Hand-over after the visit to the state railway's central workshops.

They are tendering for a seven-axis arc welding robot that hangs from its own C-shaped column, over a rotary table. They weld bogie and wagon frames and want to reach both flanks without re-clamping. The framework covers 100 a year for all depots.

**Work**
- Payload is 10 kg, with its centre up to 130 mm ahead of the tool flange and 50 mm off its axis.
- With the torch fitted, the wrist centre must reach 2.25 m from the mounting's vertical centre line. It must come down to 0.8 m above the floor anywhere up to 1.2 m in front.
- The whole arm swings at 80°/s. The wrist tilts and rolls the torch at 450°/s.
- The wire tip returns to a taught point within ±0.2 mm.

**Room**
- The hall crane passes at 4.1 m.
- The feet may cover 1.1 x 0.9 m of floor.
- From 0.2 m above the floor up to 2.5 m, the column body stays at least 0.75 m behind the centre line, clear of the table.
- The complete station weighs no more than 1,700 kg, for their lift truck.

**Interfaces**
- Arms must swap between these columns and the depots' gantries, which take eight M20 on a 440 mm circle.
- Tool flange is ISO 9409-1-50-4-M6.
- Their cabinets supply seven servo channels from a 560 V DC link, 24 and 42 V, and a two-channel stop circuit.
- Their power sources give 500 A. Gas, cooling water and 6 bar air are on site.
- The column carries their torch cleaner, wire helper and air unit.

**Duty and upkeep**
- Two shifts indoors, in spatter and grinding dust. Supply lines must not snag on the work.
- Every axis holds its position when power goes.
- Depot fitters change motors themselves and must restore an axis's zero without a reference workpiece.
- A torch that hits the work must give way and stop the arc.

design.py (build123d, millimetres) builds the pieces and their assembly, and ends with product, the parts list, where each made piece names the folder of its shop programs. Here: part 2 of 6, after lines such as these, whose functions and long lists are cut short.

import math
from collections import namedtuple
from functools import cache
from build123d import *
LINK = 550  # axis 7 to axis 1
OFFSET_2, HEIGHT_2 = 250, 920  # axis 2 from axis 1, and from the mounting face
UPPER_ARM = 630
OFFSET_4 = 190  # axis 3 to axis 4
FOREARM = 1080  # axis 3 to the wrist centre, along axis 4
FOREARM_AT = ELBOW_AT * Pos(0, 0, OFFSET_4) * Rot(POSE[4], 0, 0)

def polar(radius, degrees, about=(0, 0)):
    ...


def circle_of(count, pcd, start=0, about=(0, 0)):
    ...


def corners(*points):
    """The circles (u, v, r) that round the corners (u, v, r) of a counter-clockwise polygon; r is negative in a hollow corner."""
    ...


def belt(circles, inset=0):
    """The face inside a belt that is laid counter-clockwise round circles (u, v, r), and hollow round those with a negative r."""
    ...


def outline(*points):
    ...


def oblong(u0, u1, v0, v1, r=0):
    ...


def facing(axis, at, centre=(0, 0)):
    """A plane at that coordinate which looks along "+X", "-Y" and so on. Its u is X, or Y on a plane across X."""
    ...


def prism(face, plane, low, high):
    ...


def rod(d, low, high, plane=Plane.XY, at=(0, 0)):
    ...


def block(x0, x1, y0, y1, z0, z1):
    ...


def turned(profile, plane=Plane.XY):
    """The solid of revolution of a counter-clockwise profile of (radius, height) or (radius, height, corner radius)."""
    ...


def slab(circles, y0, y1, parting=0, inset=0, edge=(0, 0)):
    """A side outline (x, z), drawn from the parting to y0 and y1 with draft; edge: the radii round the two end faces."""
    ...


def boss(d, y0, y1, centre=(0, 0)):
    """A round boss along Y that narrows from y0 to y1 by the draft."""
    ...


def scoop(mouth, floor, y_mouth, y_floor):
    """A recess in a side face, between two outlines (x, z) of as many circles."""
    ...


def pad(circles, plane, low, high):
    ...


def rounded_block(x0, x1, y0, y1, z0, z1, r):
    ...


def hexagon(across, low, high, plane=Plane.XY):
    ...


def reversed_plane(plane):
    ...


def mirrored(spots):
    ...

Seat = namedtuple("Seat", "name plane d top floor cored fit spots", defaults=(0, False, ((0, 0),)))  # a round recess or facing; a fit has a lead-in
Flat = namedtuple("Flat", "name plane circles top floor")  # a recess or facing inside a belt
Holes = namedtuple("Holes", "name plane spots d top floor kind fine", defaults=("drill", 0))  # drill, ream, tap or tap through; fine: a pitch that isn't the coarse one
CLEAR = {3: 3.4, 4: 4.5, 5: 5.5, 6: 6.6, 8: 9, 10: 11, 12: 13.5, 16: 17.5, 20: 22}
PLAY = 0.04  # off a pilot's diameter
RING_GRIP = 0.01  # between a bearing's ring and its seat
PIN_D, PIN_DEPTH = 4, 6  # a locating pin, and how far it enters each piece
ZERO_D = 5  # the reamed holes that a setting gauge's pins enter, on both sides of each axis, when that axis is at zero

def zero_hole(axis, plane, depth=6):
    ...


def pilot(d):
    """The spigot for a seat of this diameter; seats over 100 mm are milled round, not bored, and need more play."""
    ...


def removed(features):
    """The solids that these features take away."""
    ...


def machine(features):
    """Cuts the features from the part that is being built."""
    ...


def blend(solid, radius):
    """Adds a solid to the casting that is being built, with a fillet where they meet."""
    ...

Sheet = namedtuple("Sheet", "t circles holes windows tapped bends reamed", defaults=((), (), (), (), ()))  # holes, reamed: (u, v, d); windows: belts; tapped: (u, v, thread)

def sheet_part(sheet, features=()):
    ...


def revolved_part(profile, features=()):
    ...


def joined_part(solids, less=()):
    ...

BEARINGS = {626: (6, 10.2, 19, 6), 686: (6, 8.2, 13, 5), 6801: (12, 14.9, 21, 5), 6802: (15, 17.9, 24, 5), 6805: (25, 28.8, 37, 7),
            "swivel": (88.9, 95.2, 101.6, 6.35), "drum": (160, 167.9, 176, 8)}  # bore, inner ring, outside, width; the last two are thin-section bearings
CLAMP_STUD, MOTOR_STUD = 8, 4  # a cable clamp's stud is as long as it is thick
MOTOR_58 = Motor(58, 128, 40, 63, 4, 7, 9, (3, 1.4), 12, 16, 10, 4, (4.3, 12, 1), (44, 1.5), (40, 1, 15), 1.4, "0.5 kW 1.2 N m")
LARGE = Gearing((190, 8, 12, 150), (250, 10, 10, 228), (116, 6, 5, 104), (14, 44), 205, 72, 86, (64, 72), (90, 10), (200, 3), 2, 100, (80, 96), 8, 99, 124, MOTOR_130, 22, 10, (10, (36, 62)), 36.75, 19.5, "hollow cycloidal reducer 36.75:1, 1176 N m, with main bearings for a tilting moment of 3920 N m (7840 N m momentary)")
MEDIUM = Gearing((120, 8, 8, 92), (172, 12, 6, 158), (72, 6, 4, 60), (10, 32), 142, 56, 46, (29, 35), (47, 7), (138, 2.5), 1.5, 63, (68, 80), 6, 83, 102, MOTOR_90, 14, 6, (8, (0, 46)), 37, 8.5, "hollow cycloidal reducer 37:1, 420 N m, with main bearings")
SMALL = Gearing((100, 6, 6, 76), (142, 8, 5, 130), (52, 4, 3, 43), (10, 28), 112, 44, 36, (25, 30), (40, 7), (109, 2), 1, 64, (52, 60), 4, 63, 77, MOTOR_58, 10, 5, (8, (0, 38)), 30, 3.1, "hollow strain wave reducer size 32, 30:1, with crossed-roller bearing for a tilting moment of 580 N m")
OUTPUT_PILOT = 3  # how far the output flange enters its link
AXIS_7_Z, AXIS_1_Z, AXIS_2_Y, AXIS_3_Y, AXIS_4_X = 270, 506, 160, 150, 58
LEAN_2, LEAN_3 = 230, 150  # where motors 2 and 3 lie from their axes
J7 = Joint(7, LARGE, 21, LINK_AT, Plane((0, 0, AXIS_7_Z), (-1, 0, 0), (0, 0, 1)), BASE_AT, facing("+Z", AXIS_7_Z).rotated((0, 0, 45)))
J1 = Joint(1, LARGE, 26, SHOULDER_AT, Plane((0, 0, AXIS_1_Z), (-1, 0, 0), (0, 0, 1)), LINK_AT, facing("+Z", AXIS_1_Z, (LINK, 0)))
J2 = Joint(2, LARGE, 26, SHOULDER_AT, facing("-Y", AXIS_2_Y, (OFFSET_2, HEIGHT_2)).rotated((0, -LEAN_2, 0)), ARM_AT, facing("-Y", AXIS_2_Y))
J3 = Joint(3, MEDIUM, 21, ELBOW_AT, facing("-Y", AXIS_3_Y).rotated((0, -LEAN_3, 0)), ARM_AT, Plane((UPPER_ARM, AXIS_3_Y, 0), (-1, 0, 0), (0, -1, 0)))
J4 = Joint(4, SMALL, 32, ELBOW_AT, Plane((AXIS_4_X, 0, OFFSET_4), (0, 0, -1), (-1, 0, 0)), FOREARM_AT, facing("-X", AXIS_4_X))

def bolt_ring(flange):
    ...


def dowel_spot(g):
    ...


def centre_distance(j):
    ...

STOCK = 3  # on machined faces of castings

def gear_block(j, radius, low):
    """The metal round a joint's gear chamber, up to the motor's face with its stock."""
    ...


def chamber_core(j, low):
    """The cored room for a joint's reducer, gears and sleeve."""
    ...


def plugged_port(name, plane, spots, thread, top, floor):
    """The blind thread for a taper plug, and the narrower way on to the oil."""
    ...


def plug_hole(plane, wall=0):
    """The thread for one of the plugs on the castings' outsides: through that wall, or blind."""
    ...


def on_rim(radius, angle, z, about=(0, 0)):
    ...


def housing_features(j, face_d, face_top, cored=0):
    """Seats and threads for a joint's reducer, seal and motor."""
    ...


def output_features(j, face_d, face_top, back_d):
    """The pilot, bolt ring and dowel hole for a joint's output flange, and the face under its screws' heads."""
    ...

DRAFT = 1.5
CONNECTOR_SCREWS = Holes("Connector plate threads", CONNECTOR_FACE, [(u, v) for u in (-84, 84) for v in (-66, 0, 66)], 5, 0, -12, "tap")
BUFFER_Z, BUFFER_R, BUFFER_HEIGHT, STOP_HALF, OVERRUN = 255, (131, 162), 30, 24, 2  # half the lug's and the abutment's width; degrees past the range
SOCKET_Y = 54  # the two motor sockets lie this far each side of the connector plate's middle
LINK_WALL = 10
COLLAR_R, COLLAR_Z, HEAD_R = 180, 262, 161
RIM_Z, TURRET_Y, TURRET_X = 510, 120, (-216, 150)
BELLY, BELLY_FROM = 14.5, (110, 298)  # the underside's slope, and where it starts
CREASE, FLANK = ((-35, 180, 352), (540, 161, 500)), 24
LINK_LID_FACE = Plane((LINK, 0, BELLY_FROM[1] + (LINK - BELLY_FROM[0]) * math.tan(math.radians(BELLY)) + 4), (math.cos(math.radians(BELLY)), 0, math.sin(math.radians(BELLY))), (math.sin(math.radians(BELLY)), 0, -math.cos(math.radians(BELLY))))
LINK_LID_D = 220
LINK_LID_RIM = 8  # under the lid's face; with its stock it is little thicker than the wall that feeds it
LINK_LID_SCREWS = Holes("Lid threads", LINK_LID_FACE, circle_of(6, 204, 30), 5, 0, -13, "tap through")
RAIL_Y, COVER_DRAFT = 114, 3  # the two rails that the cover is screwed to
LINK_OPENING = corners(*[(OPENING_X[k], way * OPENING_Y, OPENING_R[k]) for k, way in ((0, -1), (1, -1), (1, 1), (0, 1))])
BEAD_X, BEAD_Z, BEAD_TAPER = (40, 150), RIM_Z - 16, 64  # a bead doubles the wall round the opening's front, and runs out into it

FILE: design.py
LINK_BEAD = corners((BEAD_X[0] - BEAD_TAPER, RIM_Z), *[(x, BEAD_Z, 20) for x in BEAD_X], (BEAD_X[1] + BEAD_TAPER, RIM_Z))
COVER_SCREWS = [Holes("Cover threads", facing(side, way * RAIL_Y, (0, RIM_Z + 12)).rotated((way * COVER_DRAFT, 0, 0)), [(x, 0), (72, 0)], 5, 0, -15, "tap")
                for side, way, x in (("+Y", 1, -114), ("-Y", -1, -24))]  # on the feeder's side the rear one stands clear of the bracket
EARTH_SCREW = Holes("Earth thread", facing("-X", TURRET_X[0], (0, 430)), [(0, 0)], 8, 0, -15, "tap through")
BRACKET_Y = 134  # the pad for the feeder's bracket
BRACKET_SCREWS = Holes("Feeder bracket threads", facing("-Y", -BRACKET_Y), [(-160, 497), (-115, 497), (-160, 460)], 8, 1, -28, "tap through")
STOP_LUG = block(134, 172, -STOP_HALF, STOP_HALF, COLLAR_Z - STOCK, 320)
LINK_CLAMP = Holes("Cable clamp thread", facing("+Z", AXIS_7_Z + LARGE.motor_z + STOCK, (105, 0)), [(0, 0)], 8, 0, -CLAMP_STUD - 2, "tap")
LINK_ZEROS = [zero_hole(7, facing("+X", COLLAR_R, (0, COLLAR_Z + 13))), zero_hole(1, facing("+X", LINK + HEAD_R, (0, AXIS_1_Z - 7)))]
LINK_PLUGS = [plug_hole(on_rim(HEAD_R - 0.2, -15, 484, (LINK, 0)), LINK_WALL), plug_hole(on_rim(COLLAR_R - 0.2, -125, COLLAR_Z + 14), 12)]
LINK_FEATURES = [
    Seat("Collar face", facing("-Z", COLLAR_Z), 2 * COLLAR_R + 10, 2 * STOCK, 0, 260),
    *housing_features(J7, LARGE.case[0] + 12, LARGE.flange[1] - STOCK - 1),
    *output_features(J1, 2 * HEAD_R + 40, 14, 176),
    Flat("Panel", facing("+Z", RIM_Z), oblong(230, 334, -52, 52, 11), 5, 0),
    *COVER_SCREWS,
    Seat("Lid face", LINK_LID_FACE, LINK_LID_D + 2, 6, 0, 170),
    LINK_LID_SCREWS,
    BRACKET_SCREWS,
    EARTH_SCREW,
    LINK_CLAMP,
]


def link_body(inset=0):
    slope, (x0, z0) = math.tan(math.radians(BELLY)), BELLY_FROM
    side = corners((-260, z0, 20), (x0, z0, 20), (770, z0 + (770 - x0) * slope, 18), (770, RIM_Z + 4, 18), (-260, RIM_Z + 4, 20))
    a, b = Vector(CREASE[0]), Vector(CREASE[1])
    normal = (b - a).cross(Vector(0, math.sin(math.radians(FLANK)), -math.cos(math.radians(FLANK)))).normalized()
    flank = a - normal * inset
    rear, top = TURRET_X[0], slab(side, -200, 200, inset=inset)
    with BuildPart() as link:
        add(prism(belt([(0, 0, COLLAR_R - 2), (LINK, 0, HEAD_R)], inset), Plane.XY, 250, 530))
        add(top, mode=Mode.INTERSECT)
        fillet([e for e in link.edges() if e.bounding_box().min.X > x0 and e.bounding_box().max.Z < RIM_Z - 30 and e.bounding_box().size.X > 60 and e.bounding_box().size.Y > 1], 18 - inset)
        add(rod(2 * (COLLAR_R - inset), COLLAR_Z - STOCK + inset, 500 - inset))
        add(Solid.make_loft([(Plane.XY.offset(z) * belt(oblong(x, 0, -y, y, r), inset)).outer_wire() for z, x, y, r in ((305, -172, 90, 60), (420, rear, TURRET_Y + 22, 68), (500 - inset, rear, TURRET_Y + 22, 68))], ruled=True))
        for way in (1, -1):
            split(bisect_by=Plane((flank.X, way * flank.Y, flank.Z), z_dir=(normal.X, way * normal.Y, normal.Z)), keep=Keep.BOTTOM)
        add(pad(oblong(rear + inset, TURRET_X[1], inset - TURRET_Y, TURRET_Y - inset, 46 - inset), Plane.XY, 420, 530) & top)
    return link.part


@cache
def link_skin():
    with BuildPart() as skin:
        add(link_body())
        add(slab(oblong(-165, 96, RIM_Z - 10, RIM_Z + 23, 7), -RAIL_Y - 2, RAIL_Y + 2) - [pad(oblong(-200, 200, -40, 40), holes.plane, 0, 10) for holes in COVER_SCREWS])
        add(pad(LINK_OPENING, Plane.XY, RIM_Z - 10, RIM_Z + 30), mode=Mode.SUBTRACT)
        for way in (1, -1):
            add(scoop(oblong(-140, 128, 473, 491, 5), oblong(-138, 126, 476, 488, 3), way * 140, way * 115), mode=Mode.SUBTRACT)
            add(scoop(corners((436, 414, 5), (640, 452, 8), (640, 490, 8), (524, 490, 8)), corners((468, 426, 4), (636, 458, 6), (636, 484, 6), (530, 484, 6)), way * 166, way * 156), mode=Mode.SUBTRACT)
        add(Solid.extrude_taper(Plane.XZ.offset(100) * outline((-176, 436, 10), (-150, 436, 10), (-100, 490, 10), (-100, 511, 10), (-176, 511, 10)), (0, 100 - BRACKET_Y, 0), DRAFT))
    return skin.part


@cache
def link_room():
    """The inside of the link, open at the collar, under the cover, at axis 1 and at the lid."""
    under = AXIS_1_Z - LARGE.wall - STOCK
    with BuildPart() as room:
        add(link_body(LINK_WALL))
        add([*gear_block(J7, 132, 0), block(-230, -100, -69, 69, 250, AXIS_7_Z + LARGE.motor_z + STOCK), rod(400, 250, 335)], mode=Mode.SUBTRACT)
        add([rounded_block(-150, 138, *sorted((way * 107, way * 200)), 465, 520, 5) for way in (1, -1)], mode=Mode.SUBTRACT)
        add(pad(LINK_BEAD, Plane.XZ, -COLLAR_R, COLLAR_R), mode=Mode.SUBTRACT)
        add([rod(2 * HEAD_R + 44, under + 12, 530, at=(LINK, 0)), rod(216, under, 530, at=(LINK, 0)), rod(LINK_LID_D + 16, -LINK_LID_RIM, 10, LINK_LID_FACE)], mode=Mode.SUBTRACT)
        add(pad(LINK_OPENING, Plane.XY, 420, RIM_Z + 45))
        add(turned([(0, 215), (168, 215), (168, 296, 14), (128, AXIS_7_Z + LARGE.flange[1] - STOCK, 8), (0, AXIS_7_Z + LARGE.flange[1] - STOCK)]))
        add(STOP_LUG, mode=Mode.SUBTRACT)
        add(chamber_core(J7, 0))
        add([rod(LARGE.sleeve[0], under - 5, RIM_Z + 45, at=(LINK, 0)), rod(178, 350, under - 20, at=(LINK, 0))])
    return room.part


def make_link():
    with BuildPart() as link:
        add(link_skin())
        add(link_room(), mode=Mode.SUBTRACT)
        machine([*LINK_FEATURES, *LINK_ZEROS, *LINK_PLUGS])
    return link.part


# ---------------------------------------------------------------- shoulder
SHOULDER_WALL = 10
SHOULDER_Y = (-125, 110)
BARREL_R, DISC_R = 153, 154
AXIS_2 = (OFFSET_2, HEIGHT_2)
SHOULDER_SIDE = [(-186, 642, 36), (95, 650, 44), (*AXIS_2, BARREL_R), (-190, 1050, -280), (-186, 726, 36)]
MOTOR_2 = polar(centre_distance(J2), LEAN_2, AXIS_2)
RING_D = 298  # for the lathe's swing
RING_Z = (AXIS_1_Z + OUTPUT_PILOT + 2, AXIS_1_Z + LARGE.flange[1])
RING_SCREWS = Holes("Ring threads", facing("-Z", RING_Z[1]), circle_of(4, 276, 45), 5, 0, -12, "tap")
TOP_FACE = facing("+Z", HEIGHT_2 + BARREL_R - 6, (OFFSET_2, -15))
TOP_SCREWS = Holes("Reference plate threads", TOP_FACE, [(0, -22), (0, 22)], 6, 0, -9, "tap through")
PATTERN_AT, PATTERN_PAD = (-45, 712), 58  # threads for a valve or sensor bracket on both sides; the radius of the pad that the recesses leave round them
BOSS_ANGLE, BOSS_R = 61, 158  # the plugged boss beside the reference plate
DRAIN_FACE = Plane((*polar(126, 72), 613.2), (*polar(1, 162), 0), (*polar(52, 72), 58))
DRAIN = plugged_port("Drain", DRAIN_FACE, [(0, 0)], 10, 0, -46)
DRAIN_2_FACE = facing("+Z", HEIGHT_2 + BARREL_R - 2, (OFFSET_2, AXIS_2_Y - (LARGE.length + LARGE.chamber) / 2))  # the lowest point of axis 2's gear chamber on the hung robot
DRAIN_2 = plugged_port("Axis 2 drain", DRAIN_2_FACE, [(0, 0)], 10, 0, LARGE.spigot / 2 - BARREL_R + 1)
SHOULDER_DRAINS = [feature for thread, way in (DRAIN, DRAIN_2) for feature in (thread._replace(top=1), way)]
SHOULDER_CLAMP = Holes("Cable clamp thread", facing("+Z", AXIS_1_Z + LARGE.motor_z + STOCK, (66, 0)), [(0, 0)], 8, 0, -CLAMP_STUD - 2, "tap")
SHOULDER_ZEROS = [zero_hole(1, facing("+X", DISC_R, (0, RING_Z[1] + 12))), zero_hole(2, facing("+X", OFFSET_2 + 143.5, (124, HEIGHT_2)))]
NOTCH_X, NOTCH_Z = 5, 574  # in the rim of the disc
SHOULDER_PLUGS = [plug_hole(Plane(Plane.XZ.location * on_rim(BOSS_R - 1.5, BOSS_ANGLE, 32, AXIS_2).location), SHOULDER_WALL + BOSS_R - BARREL_R), plug_hole(facing("+Z", NOTCH_Z - 1, (NOTCH_X, -142)))]
SHOULDER_FEATURES = [
    *housing_features(J1, 2 * DISC_R + 10, LARGE.flange[1] - STOCK - 2),
    RING_SCREWS,
    Seat("Barrel face", facing("+Y", 135, AXIS_2), 2 * BARREL_R, STOCK + 1, 0, 199),
    *housing_features(J2, LARGE.case[0] + 2, AXIS_2_Y - 135),
    Flat("Reference face", TOP_FACE, oblong(-46, 46, -62, 62, 11), 8, 0),
    TOP_SCREWS,
    Holes("Spare thread", facing("-Y", SHOULDER_Y[0], polar(114, -12, AXIS_2)), [(0, 0)], 8, 1, -SHOULDER_WALL - 1, "tap through"),
    Holes("Spare thread", facing("+Y", SHOULDER_Y[1], (3, 797)), [(0, 0)], 6, 1, -SHOULDER_WALL - 1, "tap through"),
    *[Holes("Bracket threads", facing(side, y, PATTERN_AT), [(0, 0), *circle_of(8, 76)], 5, 1, -SHOULDER_WALL - 1, "tap through") for side, y in zip(("-Y", "+Y"), SHOULDER_Y)],
]


def shoulder_body(inset=0):
    return slab(SHOULDER_SIDE, SHOULDER_Y[0] + inset, SHOULDER_Y[1] - inset, inset=inset, edge=(28 - inset, 22 - inset))


def along_pad(radius, start, end, corner=5):
    """The side of a recess that follows the pad clockwise between two angles."""
    first, last = ((*polar(radius + corner + 0.5, angle, PATTERN_AT), corner) for angle in (start, end))
    return [first, (*PATTERN_AT, -radius), last]


@cache
def shoulder_skin():
    side, low = SHOULDER_Y[1], RING_Z[1] - STOCK
    with BuildPart() as skin:
        add(shoulder_body())
        blend(turned([(0, low), (DISC_R, low), (DISC_R, 588, 10), (96, 640), (0, 640)]), 8)
        blend(slab(corners((-172, 558, 12), (-100, 558, 6), (-100, 630, 6), (-190, 630, 6)), -46, 46, edge=(4, 4)), 3)
        blend(boss(290, 60, 135 + STOCK, AXIS_2), 4)
        add(scoop([(190, 712, 14), (196, 728, 14), (88, 826, 14), *along_pad(PATTERN_PAD, 52, -24)],
                  [(176, 721, 8), (179, 728, 8), (88, 808, 8), *along_pad(PATTERN_PAD + 14, 40, -9)], side + 1, side - 5), mode=Mode.SUBTRACT)
        add(scoop([(-218, 692, 14), (-218, 676, 14), *along_pad(PATTERN_PAD, 212, 168)],
                  [(-222, 688, 8), (-222, 680, 8), *along_pad(PATTERN_PAD + 10, 203, 177)], side + 1, side - 4), mode=Mode.SUBTRACT)
        add(slab(corners(*[(*polar(r, BOSS_ANGLE + way * half, AXIS_2), 4) for r, half, way in ((BARREL_R - 9, 7, -1), (BOSS_R, 5, -1), (BOSS_R, 5, 1), (BARREL_R - 9, 7, 1))]), -48, 6, edge=(2, 2)))
        add(slab(oblong(70, 115, 940, 985, 8), -30, 30, edge=(4, 4)))
        add(scoop(*(oblong(NOTCH_X - half, NOTCH_X + half, NOTCH_Z - drop, 630, 5) for half, drop in ((19, 1.2), (14, 0))), -DISC_R - 2, SHOULDER_Y[0] - 3), mode=Mode.SUBTRACT)
    return skin.part


@cache
def shoulder_room():
    """The inside of the shoulder, open at both axes and at both motors."""
    floor, wall = AXIS_1_Z + LARGE.motor_z + STOCK, AXIS_2_Y - LARGE.motor_z - STOCK
    with BuildPart() as room:
        add(shoulder_body(SHOULDER_WALL))
        add([block(-250, 200, -150, 150, 590, floor), rod(2 * BARREL_R + 20, -150, -wall, Plane.XZ, AXIS_2), *gear_block(J2, 100, 0)], mode=Mode.SUBTRACT)
        add(pad(oblong(-24, 24, -38, 60, 10), TOP_FACE, TOP_SCREWS.floor, 4), mode=Mode.SUBTRACT)
        add(pad(oblong(-210, -18, -90, 85, 16), Plane.XY, 690, 900))
        add(pad([(-40, -6, 30), (50, -6, 26)], Plane.XY, 760, 990))
        add(prism(belt([(*MOTOR_2, 99), (*polar(8, LEAN_2, AXIS_2), 90)]), Plane.XZ, 60, 170))
        add([chamber_core(J1, 0), chamber_core(J2, -20)])
    return room.part


def make_shoulder():
    with BuildPart() as shoulder:
        add(shoulder_skin())
        add(shoulder_room(), mode=Mode.SUBTRACT)
        machine([*SHOULDER_FEATURES, *SHOULDER_DRAINS, SHOULDER_CLAMP, *SHOULDER_ZEROS, *SHOULDER_PLUGS])
    return shoulder.part


# ---------------------------------------------------------------- upper arm
ARM_WALL = 8
ARM_Y, ARM_PARTING = (138, 224), 150
ARM_SIDE = [(0, 0, 144), (460, -987, -900), (UPPER_ARM, 0, 100), (460, 987, -900)]
ARM_SLOPE, ARM_KNEE = 11, 540  # the outer face falls away toward the elbow
CAP_2_D, CAP_3_D = 218, 146
CAP_2_FACE = facing("+Y", ARM_Y[1] - 5)
CAP_3_FACE = facing("+Y", ARM_Y[1] - 5 - (UPPER_ARM - ARM_KNEE) * math.tan(math.radians(ARM_SLOPE)), (UPPER_ARM, 0)).rotated((0, 0, -ARM_SLOPE))
CAP_2_SCREWS = Holes("Shoulder cap threads", CAP_2_FACE, circle_of(3, CAP_2_D - 16), 5, 0, -14, "tap through")
CAP_3_SCREWS = Holes("Elbow cap threads", CAP_3_FACE, circle_of(3, CAP_3_D - 13, 180), 4, 0, -12, "tap through")
ARM_PLUGS = Holes("Lifting threads", facing("+Y", ARM_Y[1]), [(122, -70), (122, 70)], 12, 1, -18, "tap through")
ARM_EARTH = Holes("Earth thread", reversed_plane(J2.out), [(-23, -47)], 8, LARGE.wall, LARGE.wall - 13, "tap")
ARM_CLAMP = Holes("Cable clamp thread", reversed_plane(J2.out), [(48, 0)], 8, LARGE.wall, LARGE.wall - CLAMP_STUD - 2, "tap")
ARM_ZEROS = [zero_hole(2, facing("-Z", -ARM_SIDE[0][2], (0, AXIS_2_Y + 2))), zero_hole(3, facing("+X", UPPER_ARM + ARM_SIDE[2][2], (AXIS_3_Y - 2, 0)))]
ARM_FEATURES = [
    Seat("Shoulder hub face", facing("-Y", ARM_Y[0]), 300, STOCK + 1, 0, 240),
    Seat("Elbow hub face", facing("-Y", ARM_Y[0], (UPPER_ARM, 0)), 210, STOCK + 1, 0, 160),
    *output_features(J2, LARGE.case[0] + 6, AXIS_2_Y - ARM_Y[0] + STOCK, 176),
    *output_features(J3, MEDIUM.case[0] + 5, AXIS_3_Y - ARM_Y[0], 110),
    Seat("Shoulder cap seat", CAP_2_FACE, CAP_2_D + 1, 6, 0, 180),
    CAP_2_SCREWS,
    ARM_PLUGS,
    ARM_EARTH,
    ARM_CLAMP,
    Seat("Elbow cap seat", CAP_3_FACE, CAP_3_D + 1, 6, 0, 112),
    CAP_3_SCREWS,
]


def arm_body(inset=0):
    low, high = ARM_Y
    fall = (800 - ARM_KNEE) * math.tan(math.radians(ARM_SLOPE))
    with BuildPart() as arm:
        add(slab(ARM_SIDE, low + inset, high + 10, ARM_PARTING, inset, (6 * (not inset), 0)))
        add(prism(belt(corners((-200, 100, 20), (800, 100, 20), (800, high - fall, 20), (ARM_KNEE, high, 300), (-200, high, 20)), inset), Plane.XY, -200, 200), mode=Mode.INTERSECT)
        outer = [e for f in arm.faces() if f.normal_at().Y > 0.9 for e in f.edges()]
        fillet([e for e in outer if sum(e.is_same(other) for other in outer) == 1], 18 - inset)
    return arm.part


def arm_panel(grow=0):
    mouth = [(172, -62, 14), (530, -46, 14), (530, 46, 14), (172, 62, 14)]
    floor = [(225, -34, 8), (505, -30, 8), (505, 30, 8), (225, 34, 8)]
    return scoop(*([(u, v, r + grow / 2) for u, v, r in rim] for rim in (mouth, floor)), ARM_Y[1] + 0.5 - grow, ARM_Y[1] - 11 - grow)


@cache
def arm_skin():
    with BuildPart() as skin:
        add(arm_body())
        add([boss(d, ARM_PARTING, ARM_Y[0] - STOCK, (x, 0)) for d, x in ((280, 0), (193, UPPER_ARM))])
        add(arm_panel(), mode=Mode.SUBTRACT)
        add([boss(d, ARM_Y[0] - STOCK - 1, y - OUTPUT_PILOT - STOCK, (x, 0)) for d, x, y in ((LARGE.case[0], 0, AXIS_2_Y), (MEDIUM.case[0] - 1, UPPER_ARM, AXIS_3_Y))], mode=Mode.SUBTRACT)
    return skin.part


@cache
def arm_room():
    """The inside of the upper arm, open under both caps and at both sleeves."""
    with BuildPart() as room:
        add(arm_body(ARM_WALL))
        add([rod(300, -AXIS_2_Y - LARGE.wall - STOCK, -120, Plane.XZ), rod(210, -AXIS_3_Y - MEDIUM.wall - STOCK, -120, Plane.XZ, (UPPER_ARM, 0))], mode=Mode.SUBTRACT)
        add([arm_panel(ARM_WALL - 1), rod(CAP_2_D + 14, -12, 20, CAP_2_FACE), rod(CAP_3_D + 12, -9, 20, CAP_3_FACE), *(rod(30, ARM_PLUGS.floor, 0, ARM_PLUGS.plane, at) for at in ARM_PLUGS.spots)], mode=Mode.SUBTRACT)
        add([rod(182, -20, 45, CAP_2_FACE), rod(116, -245, -180, Plane.XZ, (UPPER_ARM, 0))])
        add([rod(g.sleeve[0], -200, -110, Plane.XZ, (x, 0)) for g, x in ((LARGE, 0), (MEDIUM, UPPER_ARM))])
    return room.part


def make_upper_arm():
    with BuildPart() as arm:
        add(arm_skin())
        add(arm_room(), mode=Mode.SUBTRACT)
        machine([*ARM_FEATURES, *ARM_ZEROS])
    return arm.part


# ---------------------------------------------------------------- elbow housing
ELBOW_WALL = 9
ELBOW_Y = 102
ELBOW_REAR, ELBOW_TOP, NOSE_X, NOSE_R, NOSE_BORE = -188, 290, 242, 99, 177
ELBOW_SIDE = [(0, 0, 112), (62, 128, 50), (4, 252, 42), (-158, 260, 34), (-142, 70, 50)]
NOSE_FACE = facing("+X", NOSE_X, (0, OFFSET_4))
REAR_FACE = facing("-X", ELBOW_REAR, (0, 165))
LID_FACE = facing("+Z", ELBOW_TOP, (-80, 0))
NOSE_SCREWS = Holes("Nose ring threads", NOSE_FACE, [*circle_of(8, 187, 22.5), (-22, -126), (22, -126)], 4, 0, -9, "tap")
REAR_SCREWS = Holes("Rear cover threads", REAR_FACE, [(u, v) for u in (-67, 67) for v in (-70, 0, 70)], 4, 0, -9, "tap through")
LID_SCREWS = Holes("Lid threads", LID_FACE, [(u, v) for u in (-60, 48) for v in (-58, 58)], 4, 0, -9, "tap through")
GUIDE_SCREWS = Holes("Hose guide threads", facing("-Y", -ELBOW_Y, (-56, 218)), [(u, v) for u in (-40, -16) for v in (-20, 20)], 6, 1, -ELBOW_WALL - 1, "tap through")
ELBOW_CLAMP = Holes("Cable clamp thread", facing("-Y", -ELBOW_Y, (-70, 118)), [(0, 0)], 8, 1, -ELBOW_WALL - 1, "tap through")
# The motor drum runs in a second bearing, 145 mm ahead of the reducer's; that leaves the reducer under half of the 930 N m with which a hard stop of axis 3 tilts the forearm.
DRUM_BEARING_X, DRUM_SEAT_CORE = 185, 170  # its outer ring floats
DRUM_SEAT_X, DRUM_RIM_X = DRUM_BEARING_X - 8, DRUM_BEARING_X + BEARINGS["drum"][3] + 2
ZERO_4_X = NOSE_X - 23  # the pin goes through the nose into the motor plate's rim
ELBOW_ZEROS = [zero_hole(3, facing("+Z", 97, (0, ELBOW_Y + 10))), zero_hole(4, facing("+Z", OFFSET_4 + NOSE_R, (ZERO_4_X, 0)), 13)]
GUSSET_Y, NOSE_PLUG = 38, (0, -113)
GUSSET_THREADS = [Holes("Gusset threads", facing(side, -way * GUSSET_Y, (176, 72)), [(0, way * 11), (-10, -way * 3), (8, -way * 8)], 6, 1, -12, "tap") for side, way in (("-Y", 1), ("+Y", -1))]
ELBOW_PLUGS = [plug_hole(facing("-Y", 0.2 - NOSE_R, (112, OFFSET_4)), 11), plug_hole(facing("-Y", -ELBOW_Y, (74, 62)), ELBOW_WALL), plug_hole(facing("-Y", -GUSSET_Y, (132, 74))),
               plug_hole(facing("+X", NOSE_X, (NOSE_PLUG[0], OFFSET_4 + NOSE_PLUG[1])))]

ELBOW_FEATURES = [
    Seat("Hub face", facing("+Y", 135), 204, STOCK + 1, 0, 136),
    *housing_features(J3, MEDIUM.case[0] + 2, AXIS_3_Y - 135),
    Flat("Nose face", NOSE_FACE, [(0, 0, NOSE_R + 6), (-38, -140, 12), (38, -140, 12)], STOCK + 1, 0),
    Seat("Drum clearance", NOSE_FACE, NOSE_BORE + 2, 0, DRUM_RIM_X - NOSE_X, DRUM_SEAT_CORE),
    Seat("Drum bearing lead-in", NOSE_FACE, BEARINGS["drum"][2] + 0.6, DRUM_RIM_X - NOSE_X, DRUM_RIM_X - 1.5 - NOSE_X, DRUM_SEAT_CORE),  # a step, as no chamfer mill gets down here
    Seat("Drum bearing seat", NOSE_FACE, BEARINGS["drum"][2] + PLAY, DRUM_RIM_X - 1.5 - NOSE_X, DRUM_SEAT_X - NOSE_X, DRUM_SEAT_CORE),
    *housing_features(J4, SMALL.case[0] + 1, SMALL.flange[1] - STOCK - 1),
    NOSE_SCREWS,
    Flat("Rear face", REAR_FACE, oblong(-ELBOW_Y - 4, ELBOW_Y + 4, -122, 120, 12), 6, 0),
    REAR_SCREWS,
    Flat("Lid face", LID_FACE, oblong(-100, 110, -ELBOW_Y - 4, ELBOW_Y + 4, 12), 6, 0),
    LID_SCREWS,
    GUIDE_SCREWS,
    ELBOW_CLAMP,
]


def elbow_body(inset=0):
    return slab(ELBOW_SIDE, inset - ELBOW_Y, ELBOW_Y - inset, inset=inset, edge=(22 - inset, 22 - inset))


@cache
def elbow_skin():
    front = NOSE_X + STOCK
    with BuildPart() as skin:
        add(elbow_body())
        blend(turned([(0, 0), (NOSE_R - 6, 0), (NOSE_R + 1, 30, 60), (NOSE_R - 1.4, front + 40), (0, front + 40)], facing("+X", 0, (0, OFFSET_4))), 10)
        blend(slab(corners((40, -50, 12), (135, 48, 40), (front + 20, 52, 7), (front + 20, 120, 7), (40, 120, 12)), -GUSSET_Y, GUSSET_Y, edge=(4, 4)), 8)
        blend(boss(196, 60, 135 + STOCK), 4)
        split(bisect_by=facing("-X", front))
    return skin.part


@cache
def elbow_room():
    """The inside of the elbow housing, open at the nose, the rear, the lid, the hub and motor 3."""
    nose, bulkhead = facing("+X", 0, (0, OFFSET_4)), AXIS_4_X - SMALL.motor_z - STOCK
    with BuildPart() as room:
        add(elbow_body(ELBOW_WALL))
        add([block(bulkhead, 130, -110, 110, 104, 300), rod(2 * NOSE_R, 10, 130, nose), rod(236, -110, MEDIUM.motor_z + STOCK - AXIS_3_Y, Plane.XZ), *gear_block(J3, 60, 0)], mode=Mode.SUBTRACT)
        add(turned([(0, AXIS_4_X - SMALL.flange[1] + STOCK), (NOSE_BORE / 2, AXIS_4_X - SMALL.flange[1] + STOCK, 8), (NOSE_BORE / 2, DRUM_SEAT_X),
                    (DRUM_SEAT_CORE / 2, DRUM_BEARING_X - 1), (DRUM_SEAT_CORE / 2, DRUM_RIM_X), (NOSE_BORE / 2 - 2, DRUM_RIM_X + 4), (NOSE_BORE / 2 - 2, NOSE_X + 60), (0, NOSE_X + 60)], nose))
        add([pad(oblong(-57, 57, -66, 72, 14), REAR_FACE, -30, 45), pad(oblong(-50, 40, -48, 48, 12), LID_FACE, -30, 45)])
        add(prism(belt([(*polar(centre_distance(J3) - 4, LEAN_3), 66), (10, -5, 72)]), Plane.XZ, 60, 150))
        add([chamber_core(J3, -25), chamber_core(J4, 0)])
    return room.part


def make_elbow_housing():
    with BuildPart() as elbow:
        add(elbow_skin())
        add(elbow_room(), mode=Mode.SUBTRACT)
        machine([*ELBOW_FEATURES, *ELBOW_ZEROS, *ELBOW_PLUGS, *GUSSET_THREADS])
    return elbow.part


# ---------------------------------------------------------------- forearm tube
DRUM_D, DRUM_BOLTS, PLATE_X, ROOT_X, WRIST_X = 173, 161, 214, 224, FOREARM - 108
TUBE_OUT = [(ROOT_X + 8, 70, 68), (330, 68, 62), (885, 58, 34), (915, 58, 32), (938, 59, 20), (WRIST_X + STOCK, 59, 20)]  # x, half width, corner radius; the nose ring passes over the corners
TUBE_IN = [(ROOT_X - 50, 65, 63), (330, 61, 56), (885, 53, 30), (945, 53, 30), (958, 51, 28), (WRIST_X + 60, 51, 28)]  # 4 mm or more from the shafts and their steady
ROOT_PILOT, WRIST_PILOT, SHAFT_ROOM = 134, 108, 105
SHAFT_Y = 41  # the two wrist shafts, each side of axis 4
SET_SCREW_X = WRIST_X - 20
WRIST_SPOTS = [(u, v) for u in (-47, 47) for v in (-47, 47)]
DRUM_PIN, ROOT_PIN, WRIST_PIN = (-DRUM_BOLTS / 2, 0), (DRUM_BOLTS / 2, 0), (51, 40)  # they clock drum, motor plate, forearm and fork, so that axis 4's zero holds at the wrist
ROOT_HOLES = Holes("Flange holes", facing("-X", ROOT_X), circle_of(12, DRUM_BOLTS, 15), CLEAR[5], 0, -14)
FOREARM_FEATURES = [
    Seat("Root face", facing("-X", ROOT_X), DRUM_D + 8, STOCK + 1, 0, 120),
    Seat("Root pilot", facing("-X", ROOT_X), ROOT_PILOT, 0, -4, 120, True),
    ROOT_HOLES,
    Holes("Root pin hole", ROOT_HOLES.plane, [ROOT_PIN], PIN_D, 0, -11, "ream"),
    Flat("Wrist face", facing("+X", WRIST_X), oblong(-65, 65, -65, 65, 12), STOCK + 1, 0),
    Seat("Wrist pilot", facing("+X", WRIST_X), WRIST_PILOT, 0, -4, 96, True),
    Seat("Shaft clearance", facing("+X", WRIST_X), SHAFT_ROOM, -4, -28, 96),
    Holes("Wrist threads", facing("+X", WRIST_X), WRIST_SPOTS, 6, 0, -14, "tap"),
    Holes("Wrist pin hole", facing("+X", WRIST_X), [WRIST_PIN], PIN_D, 0, -PIN_DEPTH - 1, "ream"),
    *[Holes("Set screw access", facing(side, y, (SET_SCREW_X, 0)), [(0, 0)], 10, 1, -9) for side, y in (("+Y", TUBE_OUT[-1][1]), ("-Y", -TUBE_OUT[-1][1]))],
]


def tube(rows):
    return Solid.make_loft([(facing("+X", x) * belt(oblong(-h, h, -h, h, r))).outer_wire() for x, h, r in rows], ruled=True)


@cache
def forearm_skin():
    return joined_part([tube(TUBE_OUT), turned([(0, ROOT_X - STOCK), (DRUM_D / 2, ROOT_X - STOCK), (DRUM_D / 2, ROOT_X + 10), (74, ROOT_X + 10, 3), (66, ROOT_X + 20), (0, ROOT_X + 20)], Plane.YZ)])


@cache
def forearm_room():
    return tube(TUBE_IN)


def make_forearm():
    with BuildPart() as forearm:
        add(forearm_skin())
        add(forearm_room(), mode=Mode.SUBTRACT)
        machine(FOREARM_FEATURES)
    return forearm.part


# ---------------------------------------------------------------- covers, caps and rings
COVER_WALL, COVER_EDGE, COVER_RIM = 3, 8, RIM_Z + 4.5
COVER_OUTLINE = [(178, 490), (-58, 756), (-148, 752), (-208, 684), (-217, 490)]  # x, z
COVER_BEVELS = [(86, 36), (70, 50), (73, 46), (78, 38)]  # along each side of that outline: half the width left flat, and the bevel's angle
GLAND_AT, GLAND_Z, GLAND_D = (28, 0), 696, 51  # where the welding supply leaves the cover
COVER_HOLES = [Holes("Gland hole", facing("+Z", GLAND_Z), [GLAND_AT], GLAND_D, 0, -COVER_WALL), *(h._replace(name="Screw holes", d=CLEAR[5], top=COVER_WALL, floor=0, kind="drill") for h in COVER_SCREWS)]


def cover_facets():
    facets = [holes.plane.offset(COVER_WALL) for holes in COVER_SCREWS]
    for (x, z), (u, w), (half, angle) in zip(COVER_OUTLINE, COVER_OUTLINE[1:], COVER_BEVELS):
        out = Vector(w - z, 0, x - u).normalized()
        facets += [Plane((x, 0, z), z_dir=out), *(Plane((x, way * half, z), z_dir=out + Vector(0, way * math.tan(math.radians(angle)), 0)) for way in (1, -1))]
    return facets


@cache
def cover_body(inset=0):
    grip = Plane(Vector(*[(a + b) / 2 for a, b in zip(*COVER_OUTLINE[2:4])]).rotate(Axis.X, 90), (0, 1, 0), (-68, 0, 60)).offset(-inset)
    with BuildPart() as body:
        add(block(-260, 260, -150, 150, COVER_RIM - 20, 800))
        for facet in cover_facets():
            split(bisect_by=facet.offset(-inset), keep=Keep.BOTTOM)
        fillet([e for e in body.edges() if e.bounding_box().max.Z > COVER_RIM], COVER_EDGE - inset)
        boss = Solid.extrude_taper(Plane.XY.offset(590) * belt(oblong(-20, 76, -48, 48, 18), inset), (0, 0, GLAND_Z - 590 - inset), 4)
        add(boss.fillet(COVER_EDGE - 2 - inset, boss.faces().sort_by(Axis.Z)[-1].edges()))
        add(Solid.extrude_taper(grip.offset(1) * belt(oblong(-56, 56, -31, 31, 20), -0.3 * inset), grip.z_dir * -10, 56), mode=Mode.SUBTRACT)
    return body.part


def make_link_cover():
    with BuildPart() as cover:
        add(cover_body())
        add(cover_body(COVER_WALL), mode=Mode.SUBTRACT)
        split(bisect_by=Plane.XY.offset(COVER_RIM))
        machine([h._replace(top=h.top + 1, floor=h.floor - 1) for h in COVER_HOLES])
    return cover.part


GLAND_THREAD, GLAND_HEIGHT, SUPPLY_D = 50, 22, 36  # the sheath holds a 20 mm welding cable, four 8 mm hoses and an 8 mm control cable


def make_hose_gland():
    return joined_part([rod(GLAND_THREAD, -12, 0), hexagon(55, 0, 7), rod(54, 7, GLAND_HEIGHT)], [rod(SUPPLY_D + 1, -12, GLAND_HEIGHT)])


def make_gland_nut():
    return joined_part([hexagon(55, 0, 6)], [rod(GLAND_THREAD, 0, 6)])


def make_rear_cover():
    with BuildPart() as cover:
        add(pad(oblong(-77, 77, -84, 86, 14), Plane.XY, 0, 3))
        add(Solid.extrude_taper(Plane.XY.offset(3) * belt(oblong(-59, 59, -72, 72, 16)), (0, 0, 12), 25))
        add(Solid.extrude_taper(belt(oblong(-57, 57, -70, 70, 14)), (0, 0, 12), 25), mode=Mode.SUBTRACT)
        machine([Holes("Screw holes", Plane.XY, REAR_SCREWS.spots, CLEAR[4], 3, 0)])
    return cover.part


def clearance(holes):
    return [(u, v, CLEAR[holes.d]) for u, v in holes.spots]


LINK_LID = Sheet(2, [(0, 1, LINK_LID_D / 2 - 1), (0, -1, LINK_LID_D / 2 - 1)], clearance(LINK_LID_SCREWS))
INSPECTION_LID = Sheet(2, oblong(-69, 57, -67, 67, 8), clearance(LID_SCREWS))
NOSE_RING = Sheet(3, [(0, 0, NOSE_R - 1), (-62, -108, -22), (-30, -129, 6), (30, -129, 6), (62, -108, -22)], [(0, 0, 152), (*NOSE_PLUG, 14), *clearance(NOSE_SCREWS)])
REFERENCE_PLATE = Sheet(5, oblong(-38, 38, -55, 55, 3), clearance(TOP_SCREWS))


def make_link_lid():
    return sheet_part(LINK_LID)


def make_inspection_lid():
    return sheet_part(INSPECTION_LID)


def make_nose_ring():
    return sheet_part(NOSE_RING)


def make_reference_plate():
    return sheet_part(REFERENCE_PLATE)


def cap_profile(d, crown, rise):
    r = crown / 2
    return [(0, rise - 2), (r - 6, rise - 2, 2), (r - 6, 0), (d / 2, 0), (d / 2, 2.5), (d / 2 - 0.5, 3), (r, 3, 1), (r - 1, rise + 2, 5), (0, rise + 2)]


def cap_holes(threads):
    return Holes("Screw holes", Plane.XY, threads.spots, CLEAR[threads.d], 3, 0)


SHOULDER_CAP, ELBOW_CAP = cap_profile(CAP_2_D, 182, 9), cap_profile(CAP_3_D, 118, 8)


def make_shoulder_cap():
    return revolved_part(SHOULDER_CAP, [cap_holes(CAP_2_SCREWS)])


def make_elbow_cap():
    return revolved_part(ELBOW_CAP, [cap_holes(CAP_3_SCREWS)])


RING_HEIGHT = RING_Z[1] - RING_Z[0]
BRIGHT_RING = [(LARGE.case[0] / 2 + 0.1, 0.8), (LARGE.case[0] / 2 + 0.9, 0), (RING_D / 2 - 0.5, 0), (RING_D / 2, 0.5), (RING_D / 2, RING_HEIGHT - 1), (RING_D / 2 - 1, RING_HEIGHT), (LARGE.case[0] / 2 + 0.1, RING_HEIGHT)]
RING_HOLES = [Holes("Counterbores", Plane.XY, RING_SCREWS.spots, 10, RING_HEIGHT, 20, "flat drill"), Holes("Screw holes", Plane.XY, RING_SCREWS.spots, CLEAR[5], 20, -0.5, "flat drill")]


def make_bright_ring():
    return revolved_part(BRIGHT_RING, RING_HOLES)


# ---------------------------------------------------------------- connector plate and brake board
SOCKET_SPOTS = [(-SOCKET_Y, -28), (SOCKET_Y, -28)]
# The welding supply has the same bulkheads here as on the feeder: current, control, and gas, water out, water back and blow-out air.
CURRENT_THREAD, CONTROL_THREAD, HOSE_THREAD = 32, 16, 10
BASE_CURRENT, BASE_CONTROL, BASE_HOSES = (0, 0), (0, -44), [(22, -60), (22, -28), (-22, -28), (-22, -60)]
BULKHEADS = [(*BASE_CURRENT, CURRENT_THREAD), (*BASE_CONTROL, CONTROL_THREAD), *((*spot, HOSE_THREAD) for spot in BASE_HOSES)]
BOARD_AT, BOARD_SIZE, BOARD_LIFT, BOARD_T = (0, 45), (124, 46), 12, 1.6
BOARD_HOLES = [(u, v) for u in (-57, 57) for v in (-18, 18)]
BRAKE_PLUGS = [(-28 + 12 * k, 12) for k in range(7)]  # outputs to the brakes of axes 7, 1, 2, 3, 4, 5, 6
BRAKE_INLET = (8, -17)  # 24 V from the stop circuit, and a switched return for each brake
SOCKET_SCREWS = [(u, v + dv) for u, v in SOCKET_SPOTS for dv in (-37, 37)]
POST_SPOTS = [(BOARD_AT[0] + u, BOARD_AT[1] + v) for u, v in BOARD_HOLES]
CONNECTOR_PLATE = Sheet(4, oblong(-95, 95, -80, 80, 8), [*clearance(CONNECTOR_SCREWS), *((u, v, d + 0.5) for u, v, d in BULKHEADS), *((u, v, CLEAR[3]) for u, v in POST_SPOTS)],
                        [oblong(u - 17, u + 17, v - 29, v + 29, 3) for u, v in SOCKET_SPOTS], [(u, v, 4) for u, v in SOCKET_SCREWS])
POST_THREADS = [Holes("Thread", Plane.XY, [(0, 0)], 3, BOARD_LIFT, 0, "tap through")]
COUPLING_THREAD = {"male": True, "d": CURRENT_THREAD, "pitch": 1.5, "from": (0, 0, 0), "to": (0, 0, -16)}


def make_connector_plate():
    return sheet_part(CONNECTOR_PLATE)


def make_brake_board():
    return sheet_part(Sheet(BOARD_T, oblong(-BOARD_SIZE[0] / 2, BOARD_SIZE[0] / 2, -BOARD_SIZE[1] / 2, BOARD_SIZE[1] / 2), [(u, v, 3.2) for u, v in BOARD_HOLES]))


def make_board_post():
    return joined_part([hexagon(5.5, 0, BOARD_LIFT)], removed(POST_THREADS))


def make_motor_socket():
    return joined_part([pad(oblong(-22, 22, -43, 43, 4), Plane.XY, 0, 4), pad(oblong(-20, 20, -31, 31, 4), Plane.XY, 4, 24), pad(oblong(-16.5, 16.5, -28.5, 28.5, 3), Plane.XY, -22, 0)], [rod(CLEAR[4], 0, 4, at=(0, v)) for v in (-37, 37)])


def make_motor_plug():
    return joined_part([Solid.extrude_taper(Plane.XY.offset(24) * belt(oblong(-21, 21, -32, 32, 8)), (0, 0, 52), 3), hexagon(32, 76, 84), rod(30, 84, 100)])


def make_coupling_nut():
    return joined_part([hexagon(38, 0, 6)], [rod(32, 0, 6)])


# ---------------------------------------------------------------- motor drum and long shafts
DRUM_BORE, MOTOR_X = 150, PLATE_X - 3
DRUM_FLOOR = AXIS_4_X + SMALL.wall
DRUM_SEAT_R = (BEARINGS["drum"][0] + 2 * RING_GRIP) / 2  # the bearing passes over the drum, and is pressed against the step under its rim
DRUM = [(SMALL.sleeve[0] / 2, AXIS_4_X), (SMALL.out[0] / 2, AXIS_4_X), (SMALL.out[0] / 2, AXIS_4_X - OUTPUT_PILOT + 0.6), (SMALL.out[0] / 2 + 0.6, AXIS_4_X - OUTPUT_PILOT), (78.5, AXIS_4_X - OUTPUT_PILOT), (79.5, AXIS_4_X - OUTPUT_PILOT + 1),
        (79.5, DRUM_BEARING_X - 2), (DRUM_SEAT_R, DRUM_BEARING_X - 0.5), (DRUM_SEAT_R, DRUM_RIM_X - 2), (82.5, DRUM_RIM_X - 2), (82.5, DRUM_RIM_X), (DRUM_D / 2, DRUM_RIM_X), (DRUM_D / 2, PLATE_X),
        (DRUM_BORE / 2 + 0.6, PLATE_X), (DRUM_BORE / 2, PLATE_X - 0.6), (DRUM_BORE / 2, DRUM_FLOOR, 1), (SMALL.sleeve[0] / 2, DRUM_FLOOR)]
ALONG_X = Plane.YZ.location  # puts a turned piece's Z along X
DRUM_FEATURES = [
    Holes("Rim threads", facing("+Z", PLATE_X), ROOT_HOLES.spots, 5, 0, -12, "tap"),
    Holes("Rim pin hole", facing("+Z", PLATE_X), [DRUM_PIN], PIN_D, 0, -PIN_DEPTH - 1, "ream"),
    Holes("Output holes", facing("-Z", AXIS_4_X), bolt_ring(SMALL.out), CLEAR[SMALL.out[2]], 0, -SMALL.wall),
    Holes("Dowel hole", facing("-Z", AXIS_4_X), dowel_spot(SMALL), SMALL.dowel, 0, -SMALL.wall, "ream"),
]
MOTOR_PLATE = [(0, MOTOR_X), (pilot(DRUM_BORE) / 2 - 0.6, MOTOR_X), (pilot(DRUM_BORE) / 2, MOTOR_X + 0.6), (pilot(DRUM_BORE) / 2, PLATE_X), (DRUM_D / 2, PLATE_X), (DRUM_D / 2, ROOT_X), (pilot(ROOT_PILOT) / 2, ROOT_X), (pilot(ROOT_PILOT) / 2, ROOT_X + 2.4), (ROOT_PILOT / 2 - 0.6, ROOT_X + 3), (0, ROOT_X + 3)]
SHAFTS_AT = [FOREARM_AT * Rot(turn, 0, 0) * Pos(0, SHAFT_Y, 0) for turn in (0, 180)]  # the lines of motors 5 and 6
WRIST_MOTORS = [line * Plane((MOTOR_X, 0, 0), (0, 0, -1), (-1, 0, 0)).location for line in SHAFTS_AT]
WRIST_MOTOR_SCREWS = Holes("Motor threads", facing("-Z", MOTOR_X), [s for side in (1, -1) for s in circle_of(4, MOTOR_58.pcd, 45, (side * SHAFT_Y, 0))], 4, 0, -8.5, "tap")
POST_PINS = [(0, -10.5), (0, 10.5)]  # at both ends of the steady's post
PLATE_EARTH = Holes("Earth thread", facing("-Z", MOTOR_X), [(0, 50)], 8, 0, MOTOR_X - ROOT_X - 3, "tap through")
PLATE_PINS = Holes("Post pin holes", facing("-Z", MOTOR_X), POST_PINS, PIN_D, 0, MOTOR_X - ROOT_X - 4, "ream")
PLATE_RIM_PIN = Holes("Rim pin holes", facing("-Z", PLATE_X), [DRUM_PIN, ROOT_PIN], PIN_D, 0, PLATE_X - ROOT_X - 1, "ream")
PLATE_ZERO = zero_hole(4, facing("+Y", DRUM_D / 2, (0, ZERO_4_X)))
MOTOR_PLATE_FEATURES = [
    Seat("Motor pilots", facing("-Z", MOTOR_X), MOTOR_58.pilot, 0, -17, 0, True, [(SHAFT_Y, 0), (-SHAFT_Y, 0)]),
    WRIST_MOTOR_SCREWS,
    Holes("Post screw hole", facing("-Z", MOTOR_X), [(0, 0)], CLEAR[8], 0, MOTOR_X - ROOT_X - 3.5, "flat drill"),
    Holes("Rim holes", facing("-Z", PLATE_X), ROOT_HOLES.spots, CLEAR[5], 0, PLATE_X - ROOT_X),
]
COUPLING_X, COUPLING_D, COUPLING_HUB = (MOTOR_X + MOTOR_58.reach + 0.5, MOTOR_X + 48), 32, 11
LONG_SHAFT_X, LONG_SHAFT_D, LONG_SHAFT_BORE = (MOTOR_X + 32, WRIST_X - 12), 15, 8
COUPLING_SCREWS = Holes("Clamp threads", facing("+X", 0), [(11.5, COUPLING_X[0] + COUPLING_HUB / 2), (11.5, COUPLING_X[1] - COUPLING_HUB / 2)], 4, -0.5, -12, "tap through")
COUPLING_SEAT = 3  # the clamp screws' heads, from the slit
SOCKET_AF, SOCKET_PLAY, SOCKET_DEPTH, SOCKET_BORED, SOCKET_MOUTH = 9, 0.12, 14, 17, 1.2  # a hexagon socket drives the wrist; the set screw only takes up its play
LONG_SHAFT_SCREW = Holes("Set screw thread", facing("+Y", LONG_SHAFT_D / 2, (SET_SCREW_X, 0)), [(0, 0)], 4, 0, -LONG_SHAFT_D / 2 + 1, "tap through")
TUBE_D = LONG_SHAFT_D - 0.02  # ground to g6: it slides in the steady's bearings as the forearm warms
# Unsupported, the long shafts would whirl near their top speed of 4500 rpm; the steady lifts that past 7000.
POST_X, POST_D, STEADY_T = (ROOT_X + 3, 387), 30, 10
STEADY_POST = [(0, POST_X[0]), (POST_D / 2 - 0.5, POST_X[0]), (POST_D / 2, POST_X[0] + 0.5), (POST_D / 2, POST_X[1] - 0.5), (POST_D / 2 - 0.5, POST_X[1]), (0, POST_X[1])]
POST_ENDS = [Holes("End thread", facing(side, x), [(0, 0)], 8, 0, -18, "tap") for side, x in zip(("-Z", "+Z"), POST_X)]
POST_PIN_HOLES = [Holes("Pin holes", end.plane, POST_PINS, PIN_D, 0, -PIN_DEPTH - 1, "ream") for end in POST_ENDS]
STEADY_SPOTS = [(SHAFT_Y, 0), (-SHAFT_Y, 0)]
STEADY_SIDE = [(*spot, POST_D / 2) for spot in STEADY_SPOTS]
STEADY_FEATURES = [
    Seat("Bearing seats", Plane.XY, BEARINGS[6802][2] - RING_GRIP, STEADY_T, STEADY_T - BEARINGS[6802][3], 0, True, STEADY_SPOTS),
    Holes("Shaft holes", Plane.XY, STEADY_SPOTS, 21, STEADY_T, -0.5, "flat drill"),
    Holes("Screw hole", Plane.XY, [(0, 0)], CLEAR[8], STEADY_T, 0),
    Holes("Pin holes", Plane.XY, POST_PINS, PIN_D, STEADY_T, -1, "ream"),
]


def make_motor_drum():
    return revolved_part(DRUM, DRUM_FEATURES)


def make_motor_plate():
    return revolved_part(MOTOR_PLATE, [*MOTOR_PLATE_FEATURES, PLATE_PINS, PLATE_RIM_PIN, PLATE_EARTH, PLATE_ZERO])


def make_shaft_coupling():
    """Two slit clamp hubs and the bellows between them."""
    (a, b), m, r, hub = COUPLING_X, MOTOR_58, COUPLING_D / 2, COUPLING_HUB
    folds = [(r - 1 - 2.5 * (k % 2), a + hub + (b - a - 2 * hub) * k / 6) for k in range(7)]
    body = turned([(m.shaft / 2 - 0.01, a), (r, a), (r, a + hub), *folds, (r, b - hub), (r, b), (TUBE_D / 2, b), (TUBE_D / 2, LONG_SHAFT_X[0]), (m.shaft / 2 - 0.01, LONG_SHAFT_X[0])])
    slits = [block(-0.5, 0.5, 0, r, z, z + hub) for z in (a, b - hub)]
    screw_ways = [rod(d, low, r, COUPLING_SCREWS.plane, at) for at in COUPLING_SCREWS.spots for d, low in ((CLEAR[4], 0), (7.5, COUPLING_SEAT))]
    return joined_part([body], [block(-m.key[0] / 2, m.key[0] / 2, -m.shaft / 2 - m.key[1], 0, a, LONG_SHAFT_X[0]), *slits, *screw_ways, *removed([COUPLING_SCREWS])])


def long_shaft_profile():
    (start, end), bore, socket = LONG_SHAFT_X, LONG_SHAFT_BORE / 2, SOCKET_AF / 2
    return [(bore, start), (TUBE_D / 2, start), (TUBE_D / 2, end), (socket + SOCKET_MOUTH, end), (socket, end - SOCKET_MOUTH), (socket, end - SOCKET_BORED), (bore, end - SOCKET_BORED - 0.3)]


def make_long_shaft():
    with BuildPart() as shaft:
        add(turned(long_shaft_profile(), Plane.YZ))
        add(hexagon(SOCKET_AF, LONG_SHAFT_X[1] - SOCKET_DEPTH, LONG_SHAFT_X[1], Plane((0, 0, 0), (0, 0, 1), (1, 0, 0))), mode=Mode.SUBTRACT)
        machine([LONG_SHAFT_SCREW])
    return shaft.part


def make_steady_post():
    return revolved_part(STEADY_POST, [*POST_ENDS, *POST_PIN_HOLES])


def make_shaft_steady():
    with BuildPart() as steady:
        add(pad(STEADY_SIDE, Plane.XY, 0, STEADY_T))
        machine(STEADY_FEATURES)
    return steady.part


# ---------------------------------------------------------------- wrist
FORK_R, FORK_Y, FORK_GAP, FORK_ROOT, FORK_ARM, GAP_END = 55, 55, 28.5, WRIST_X - FOREARM, 40, -84
FORK_FRONT, FORK_WAIST, FORK_GROOVE = FORK_ROOT + 10, (-56, 14), 1.5  # the groove is the seam round each arm's disc
FORK_SIDE = [(FORK_FRONT, -FORK_ARM, 0), (FORK_WAIST[0], -FORK_ARM - FORK_WAIST[1], -FORK_WAIST[1]), (0, 0, FORK_R), (FORK_WAIST[0], FORK_ARM + FORK_WAIST[1], -FORK_WAIST[1]), (FORK_FRONT, FORK_ARM, 0)]
FORK_BACK = facing("-X", FORK_ROOT)
CUP_D, CUP_SHOULDER, SPIGOT_D, PILOT_D, CUP_BORE = 34, 29, 25, 20, 22
CUP_FLANGE_D, CUP_FLANGE_T, CUP_SEAT = 48, 2, FORK_Y - 3
CUP_SPOTS = [polar(20.5, angle) for angle in (0, 110, -110)]  # uneven, so that a cup fits only with its window toward the pinion
WRIST_BOLTS, WRIST_PINS, WRIST_HEADS = circle_of(4, 93, 45), circle_of(2, 93, 20), 6.5  # they hold and centre the spline carrier; how deep the screws' heads lie
FORK_PILOT = (pilot(WRIST_PILOT), 3.5)
# Each of the three pinions runs in a 626, which floats, and a 6801, which is held both ways; places count from the pitch cones' apex.
FRONT_BEARING, REAR_BEARING, HAND_BEARING = 18, FORK_PILOT[1] - FORK_ROOT - BEARINGS[6801][3], 52.5
FRONT_BORE, RELIEF, REAR_BORE, GEAR_WAY = BEARINGS[626][2] + RING_GRIP, 19.5, BEARINGS[6801][2] - RING_GRIP, 18
RETAINER_SCREWS = Holes("Retainer threads", FORK_BACK.offset(FORK_PILOT[1]), [(-20, 0), (20, 0)], 4, 0, -10, "tap")
FORK_SIDES = [facing("+Y", FORK_Y), facing("-Y", -FORK_Y)]
CUP_SCREWS = [Holes("Cup threads", side.offset(CUP_SEAT - FORK_Y), CUP_SPOTS, 3, 0, -7, "tap") for side in FORK_SIDES]
FORK_PLUGS = [Holes("Plug thread", side, [(-59, 0)], 5, 0, -5.5, "tap through") for side in FORK_SIDES]
ZERO_5 = (40, 0)  # the pin goes through the fork into the swivel; with a second one in the tool flange's rim, the gauge also sets axis 6


def pinion_bores(name, plane, spots, apex, rear, way_end):
    """The stepped bore for a pinion shaft; apex: its height above the plane."""
    front = apex + FRONT_BEARING
    return [
        Seat(f"{name} rear seat", plane, REAR_BORE, apex + rear + BEARINGS[6801][3], apex + rear, 0, True, spots),
        Holes(f"{name} relief", plane, spots, RELIEF, apex + rear, front + BEARINGS[626][3] + 0.5, "flat drill"),
        Holes(f"{name} front seat", plane, spots, FRONT_BORE, front + BEARINGS[626][3] + 0.5, front - 0.5, "bore"),
        Holes(f"{name} gear way", plane, spots, GEAR_WAY, front - 0.5, apex + way_end, "flat drill"),
    ]

FORK_FEATURES = [
    RETAINER_SCREWS,
    *[Seat("Cup flange seat", side, CUP_FLANGE_D + 0.4, 0, CUP_SEAT - FORK_Y) for side in FORK_SIDES],
    *[Seat("Cup seat", side, CUP_D, CUP_SEAT - FORK_Y, FORK_GAP - FORK_Y - 1, 0, True) for side in FORK_SIDES],
    *CUP_SCREWS,
    *FORK_PLUGS,
    Holes("Counterbores", FORK_SIDES[0], WRIST_BOLTS, 8, 0, -WRIST_HEADS, "flat drill"),
    Holes("Carrier screw holes", FORK_SIDES[0], WRIST_BOLTS, CLEAR[4], -WRIST_HEADS, FORK_GAP - FORK_Y - 1),
    Holes("Carrier pin holes", FORK_SIDES[0], WRIST_PINS, PIN_D, 0, FORK_GAP - FORK_Y - 1, "ream"),
    Holes("Axis 5 zero hole", FORK_SIDES[1], [ZERO_5], ZERO_D, 0, FORK_GAP - FORK_Y - 1, "ream"),
    *pinion_bores("Pinion", FORK_BACK, [(SHAFT_Y, 0), (-SHAFT_Y, 0)], FORK_ROOT, REAR_BEARING, 10),
    Holes("Flange holes", FORK_BACK, WRIST_SPOTS, CLEAR[6], 0, -11),
    Holes("Flange pin hole", FORK_BACK, mirrored([WRIST_PIN]), PIN_D, 0, -PIN_DEPTH - 1, "ream"),
    *[Flat("Driver slot", facing(side, way * FORK_Y), oblong(-52, 44, y - 3.6, y + 3.6, 3.5), 1, -11.6) for side, way in (("+Z", 1), ("-Z", -1)) for y in (-47, 47)],  # room for the key
]
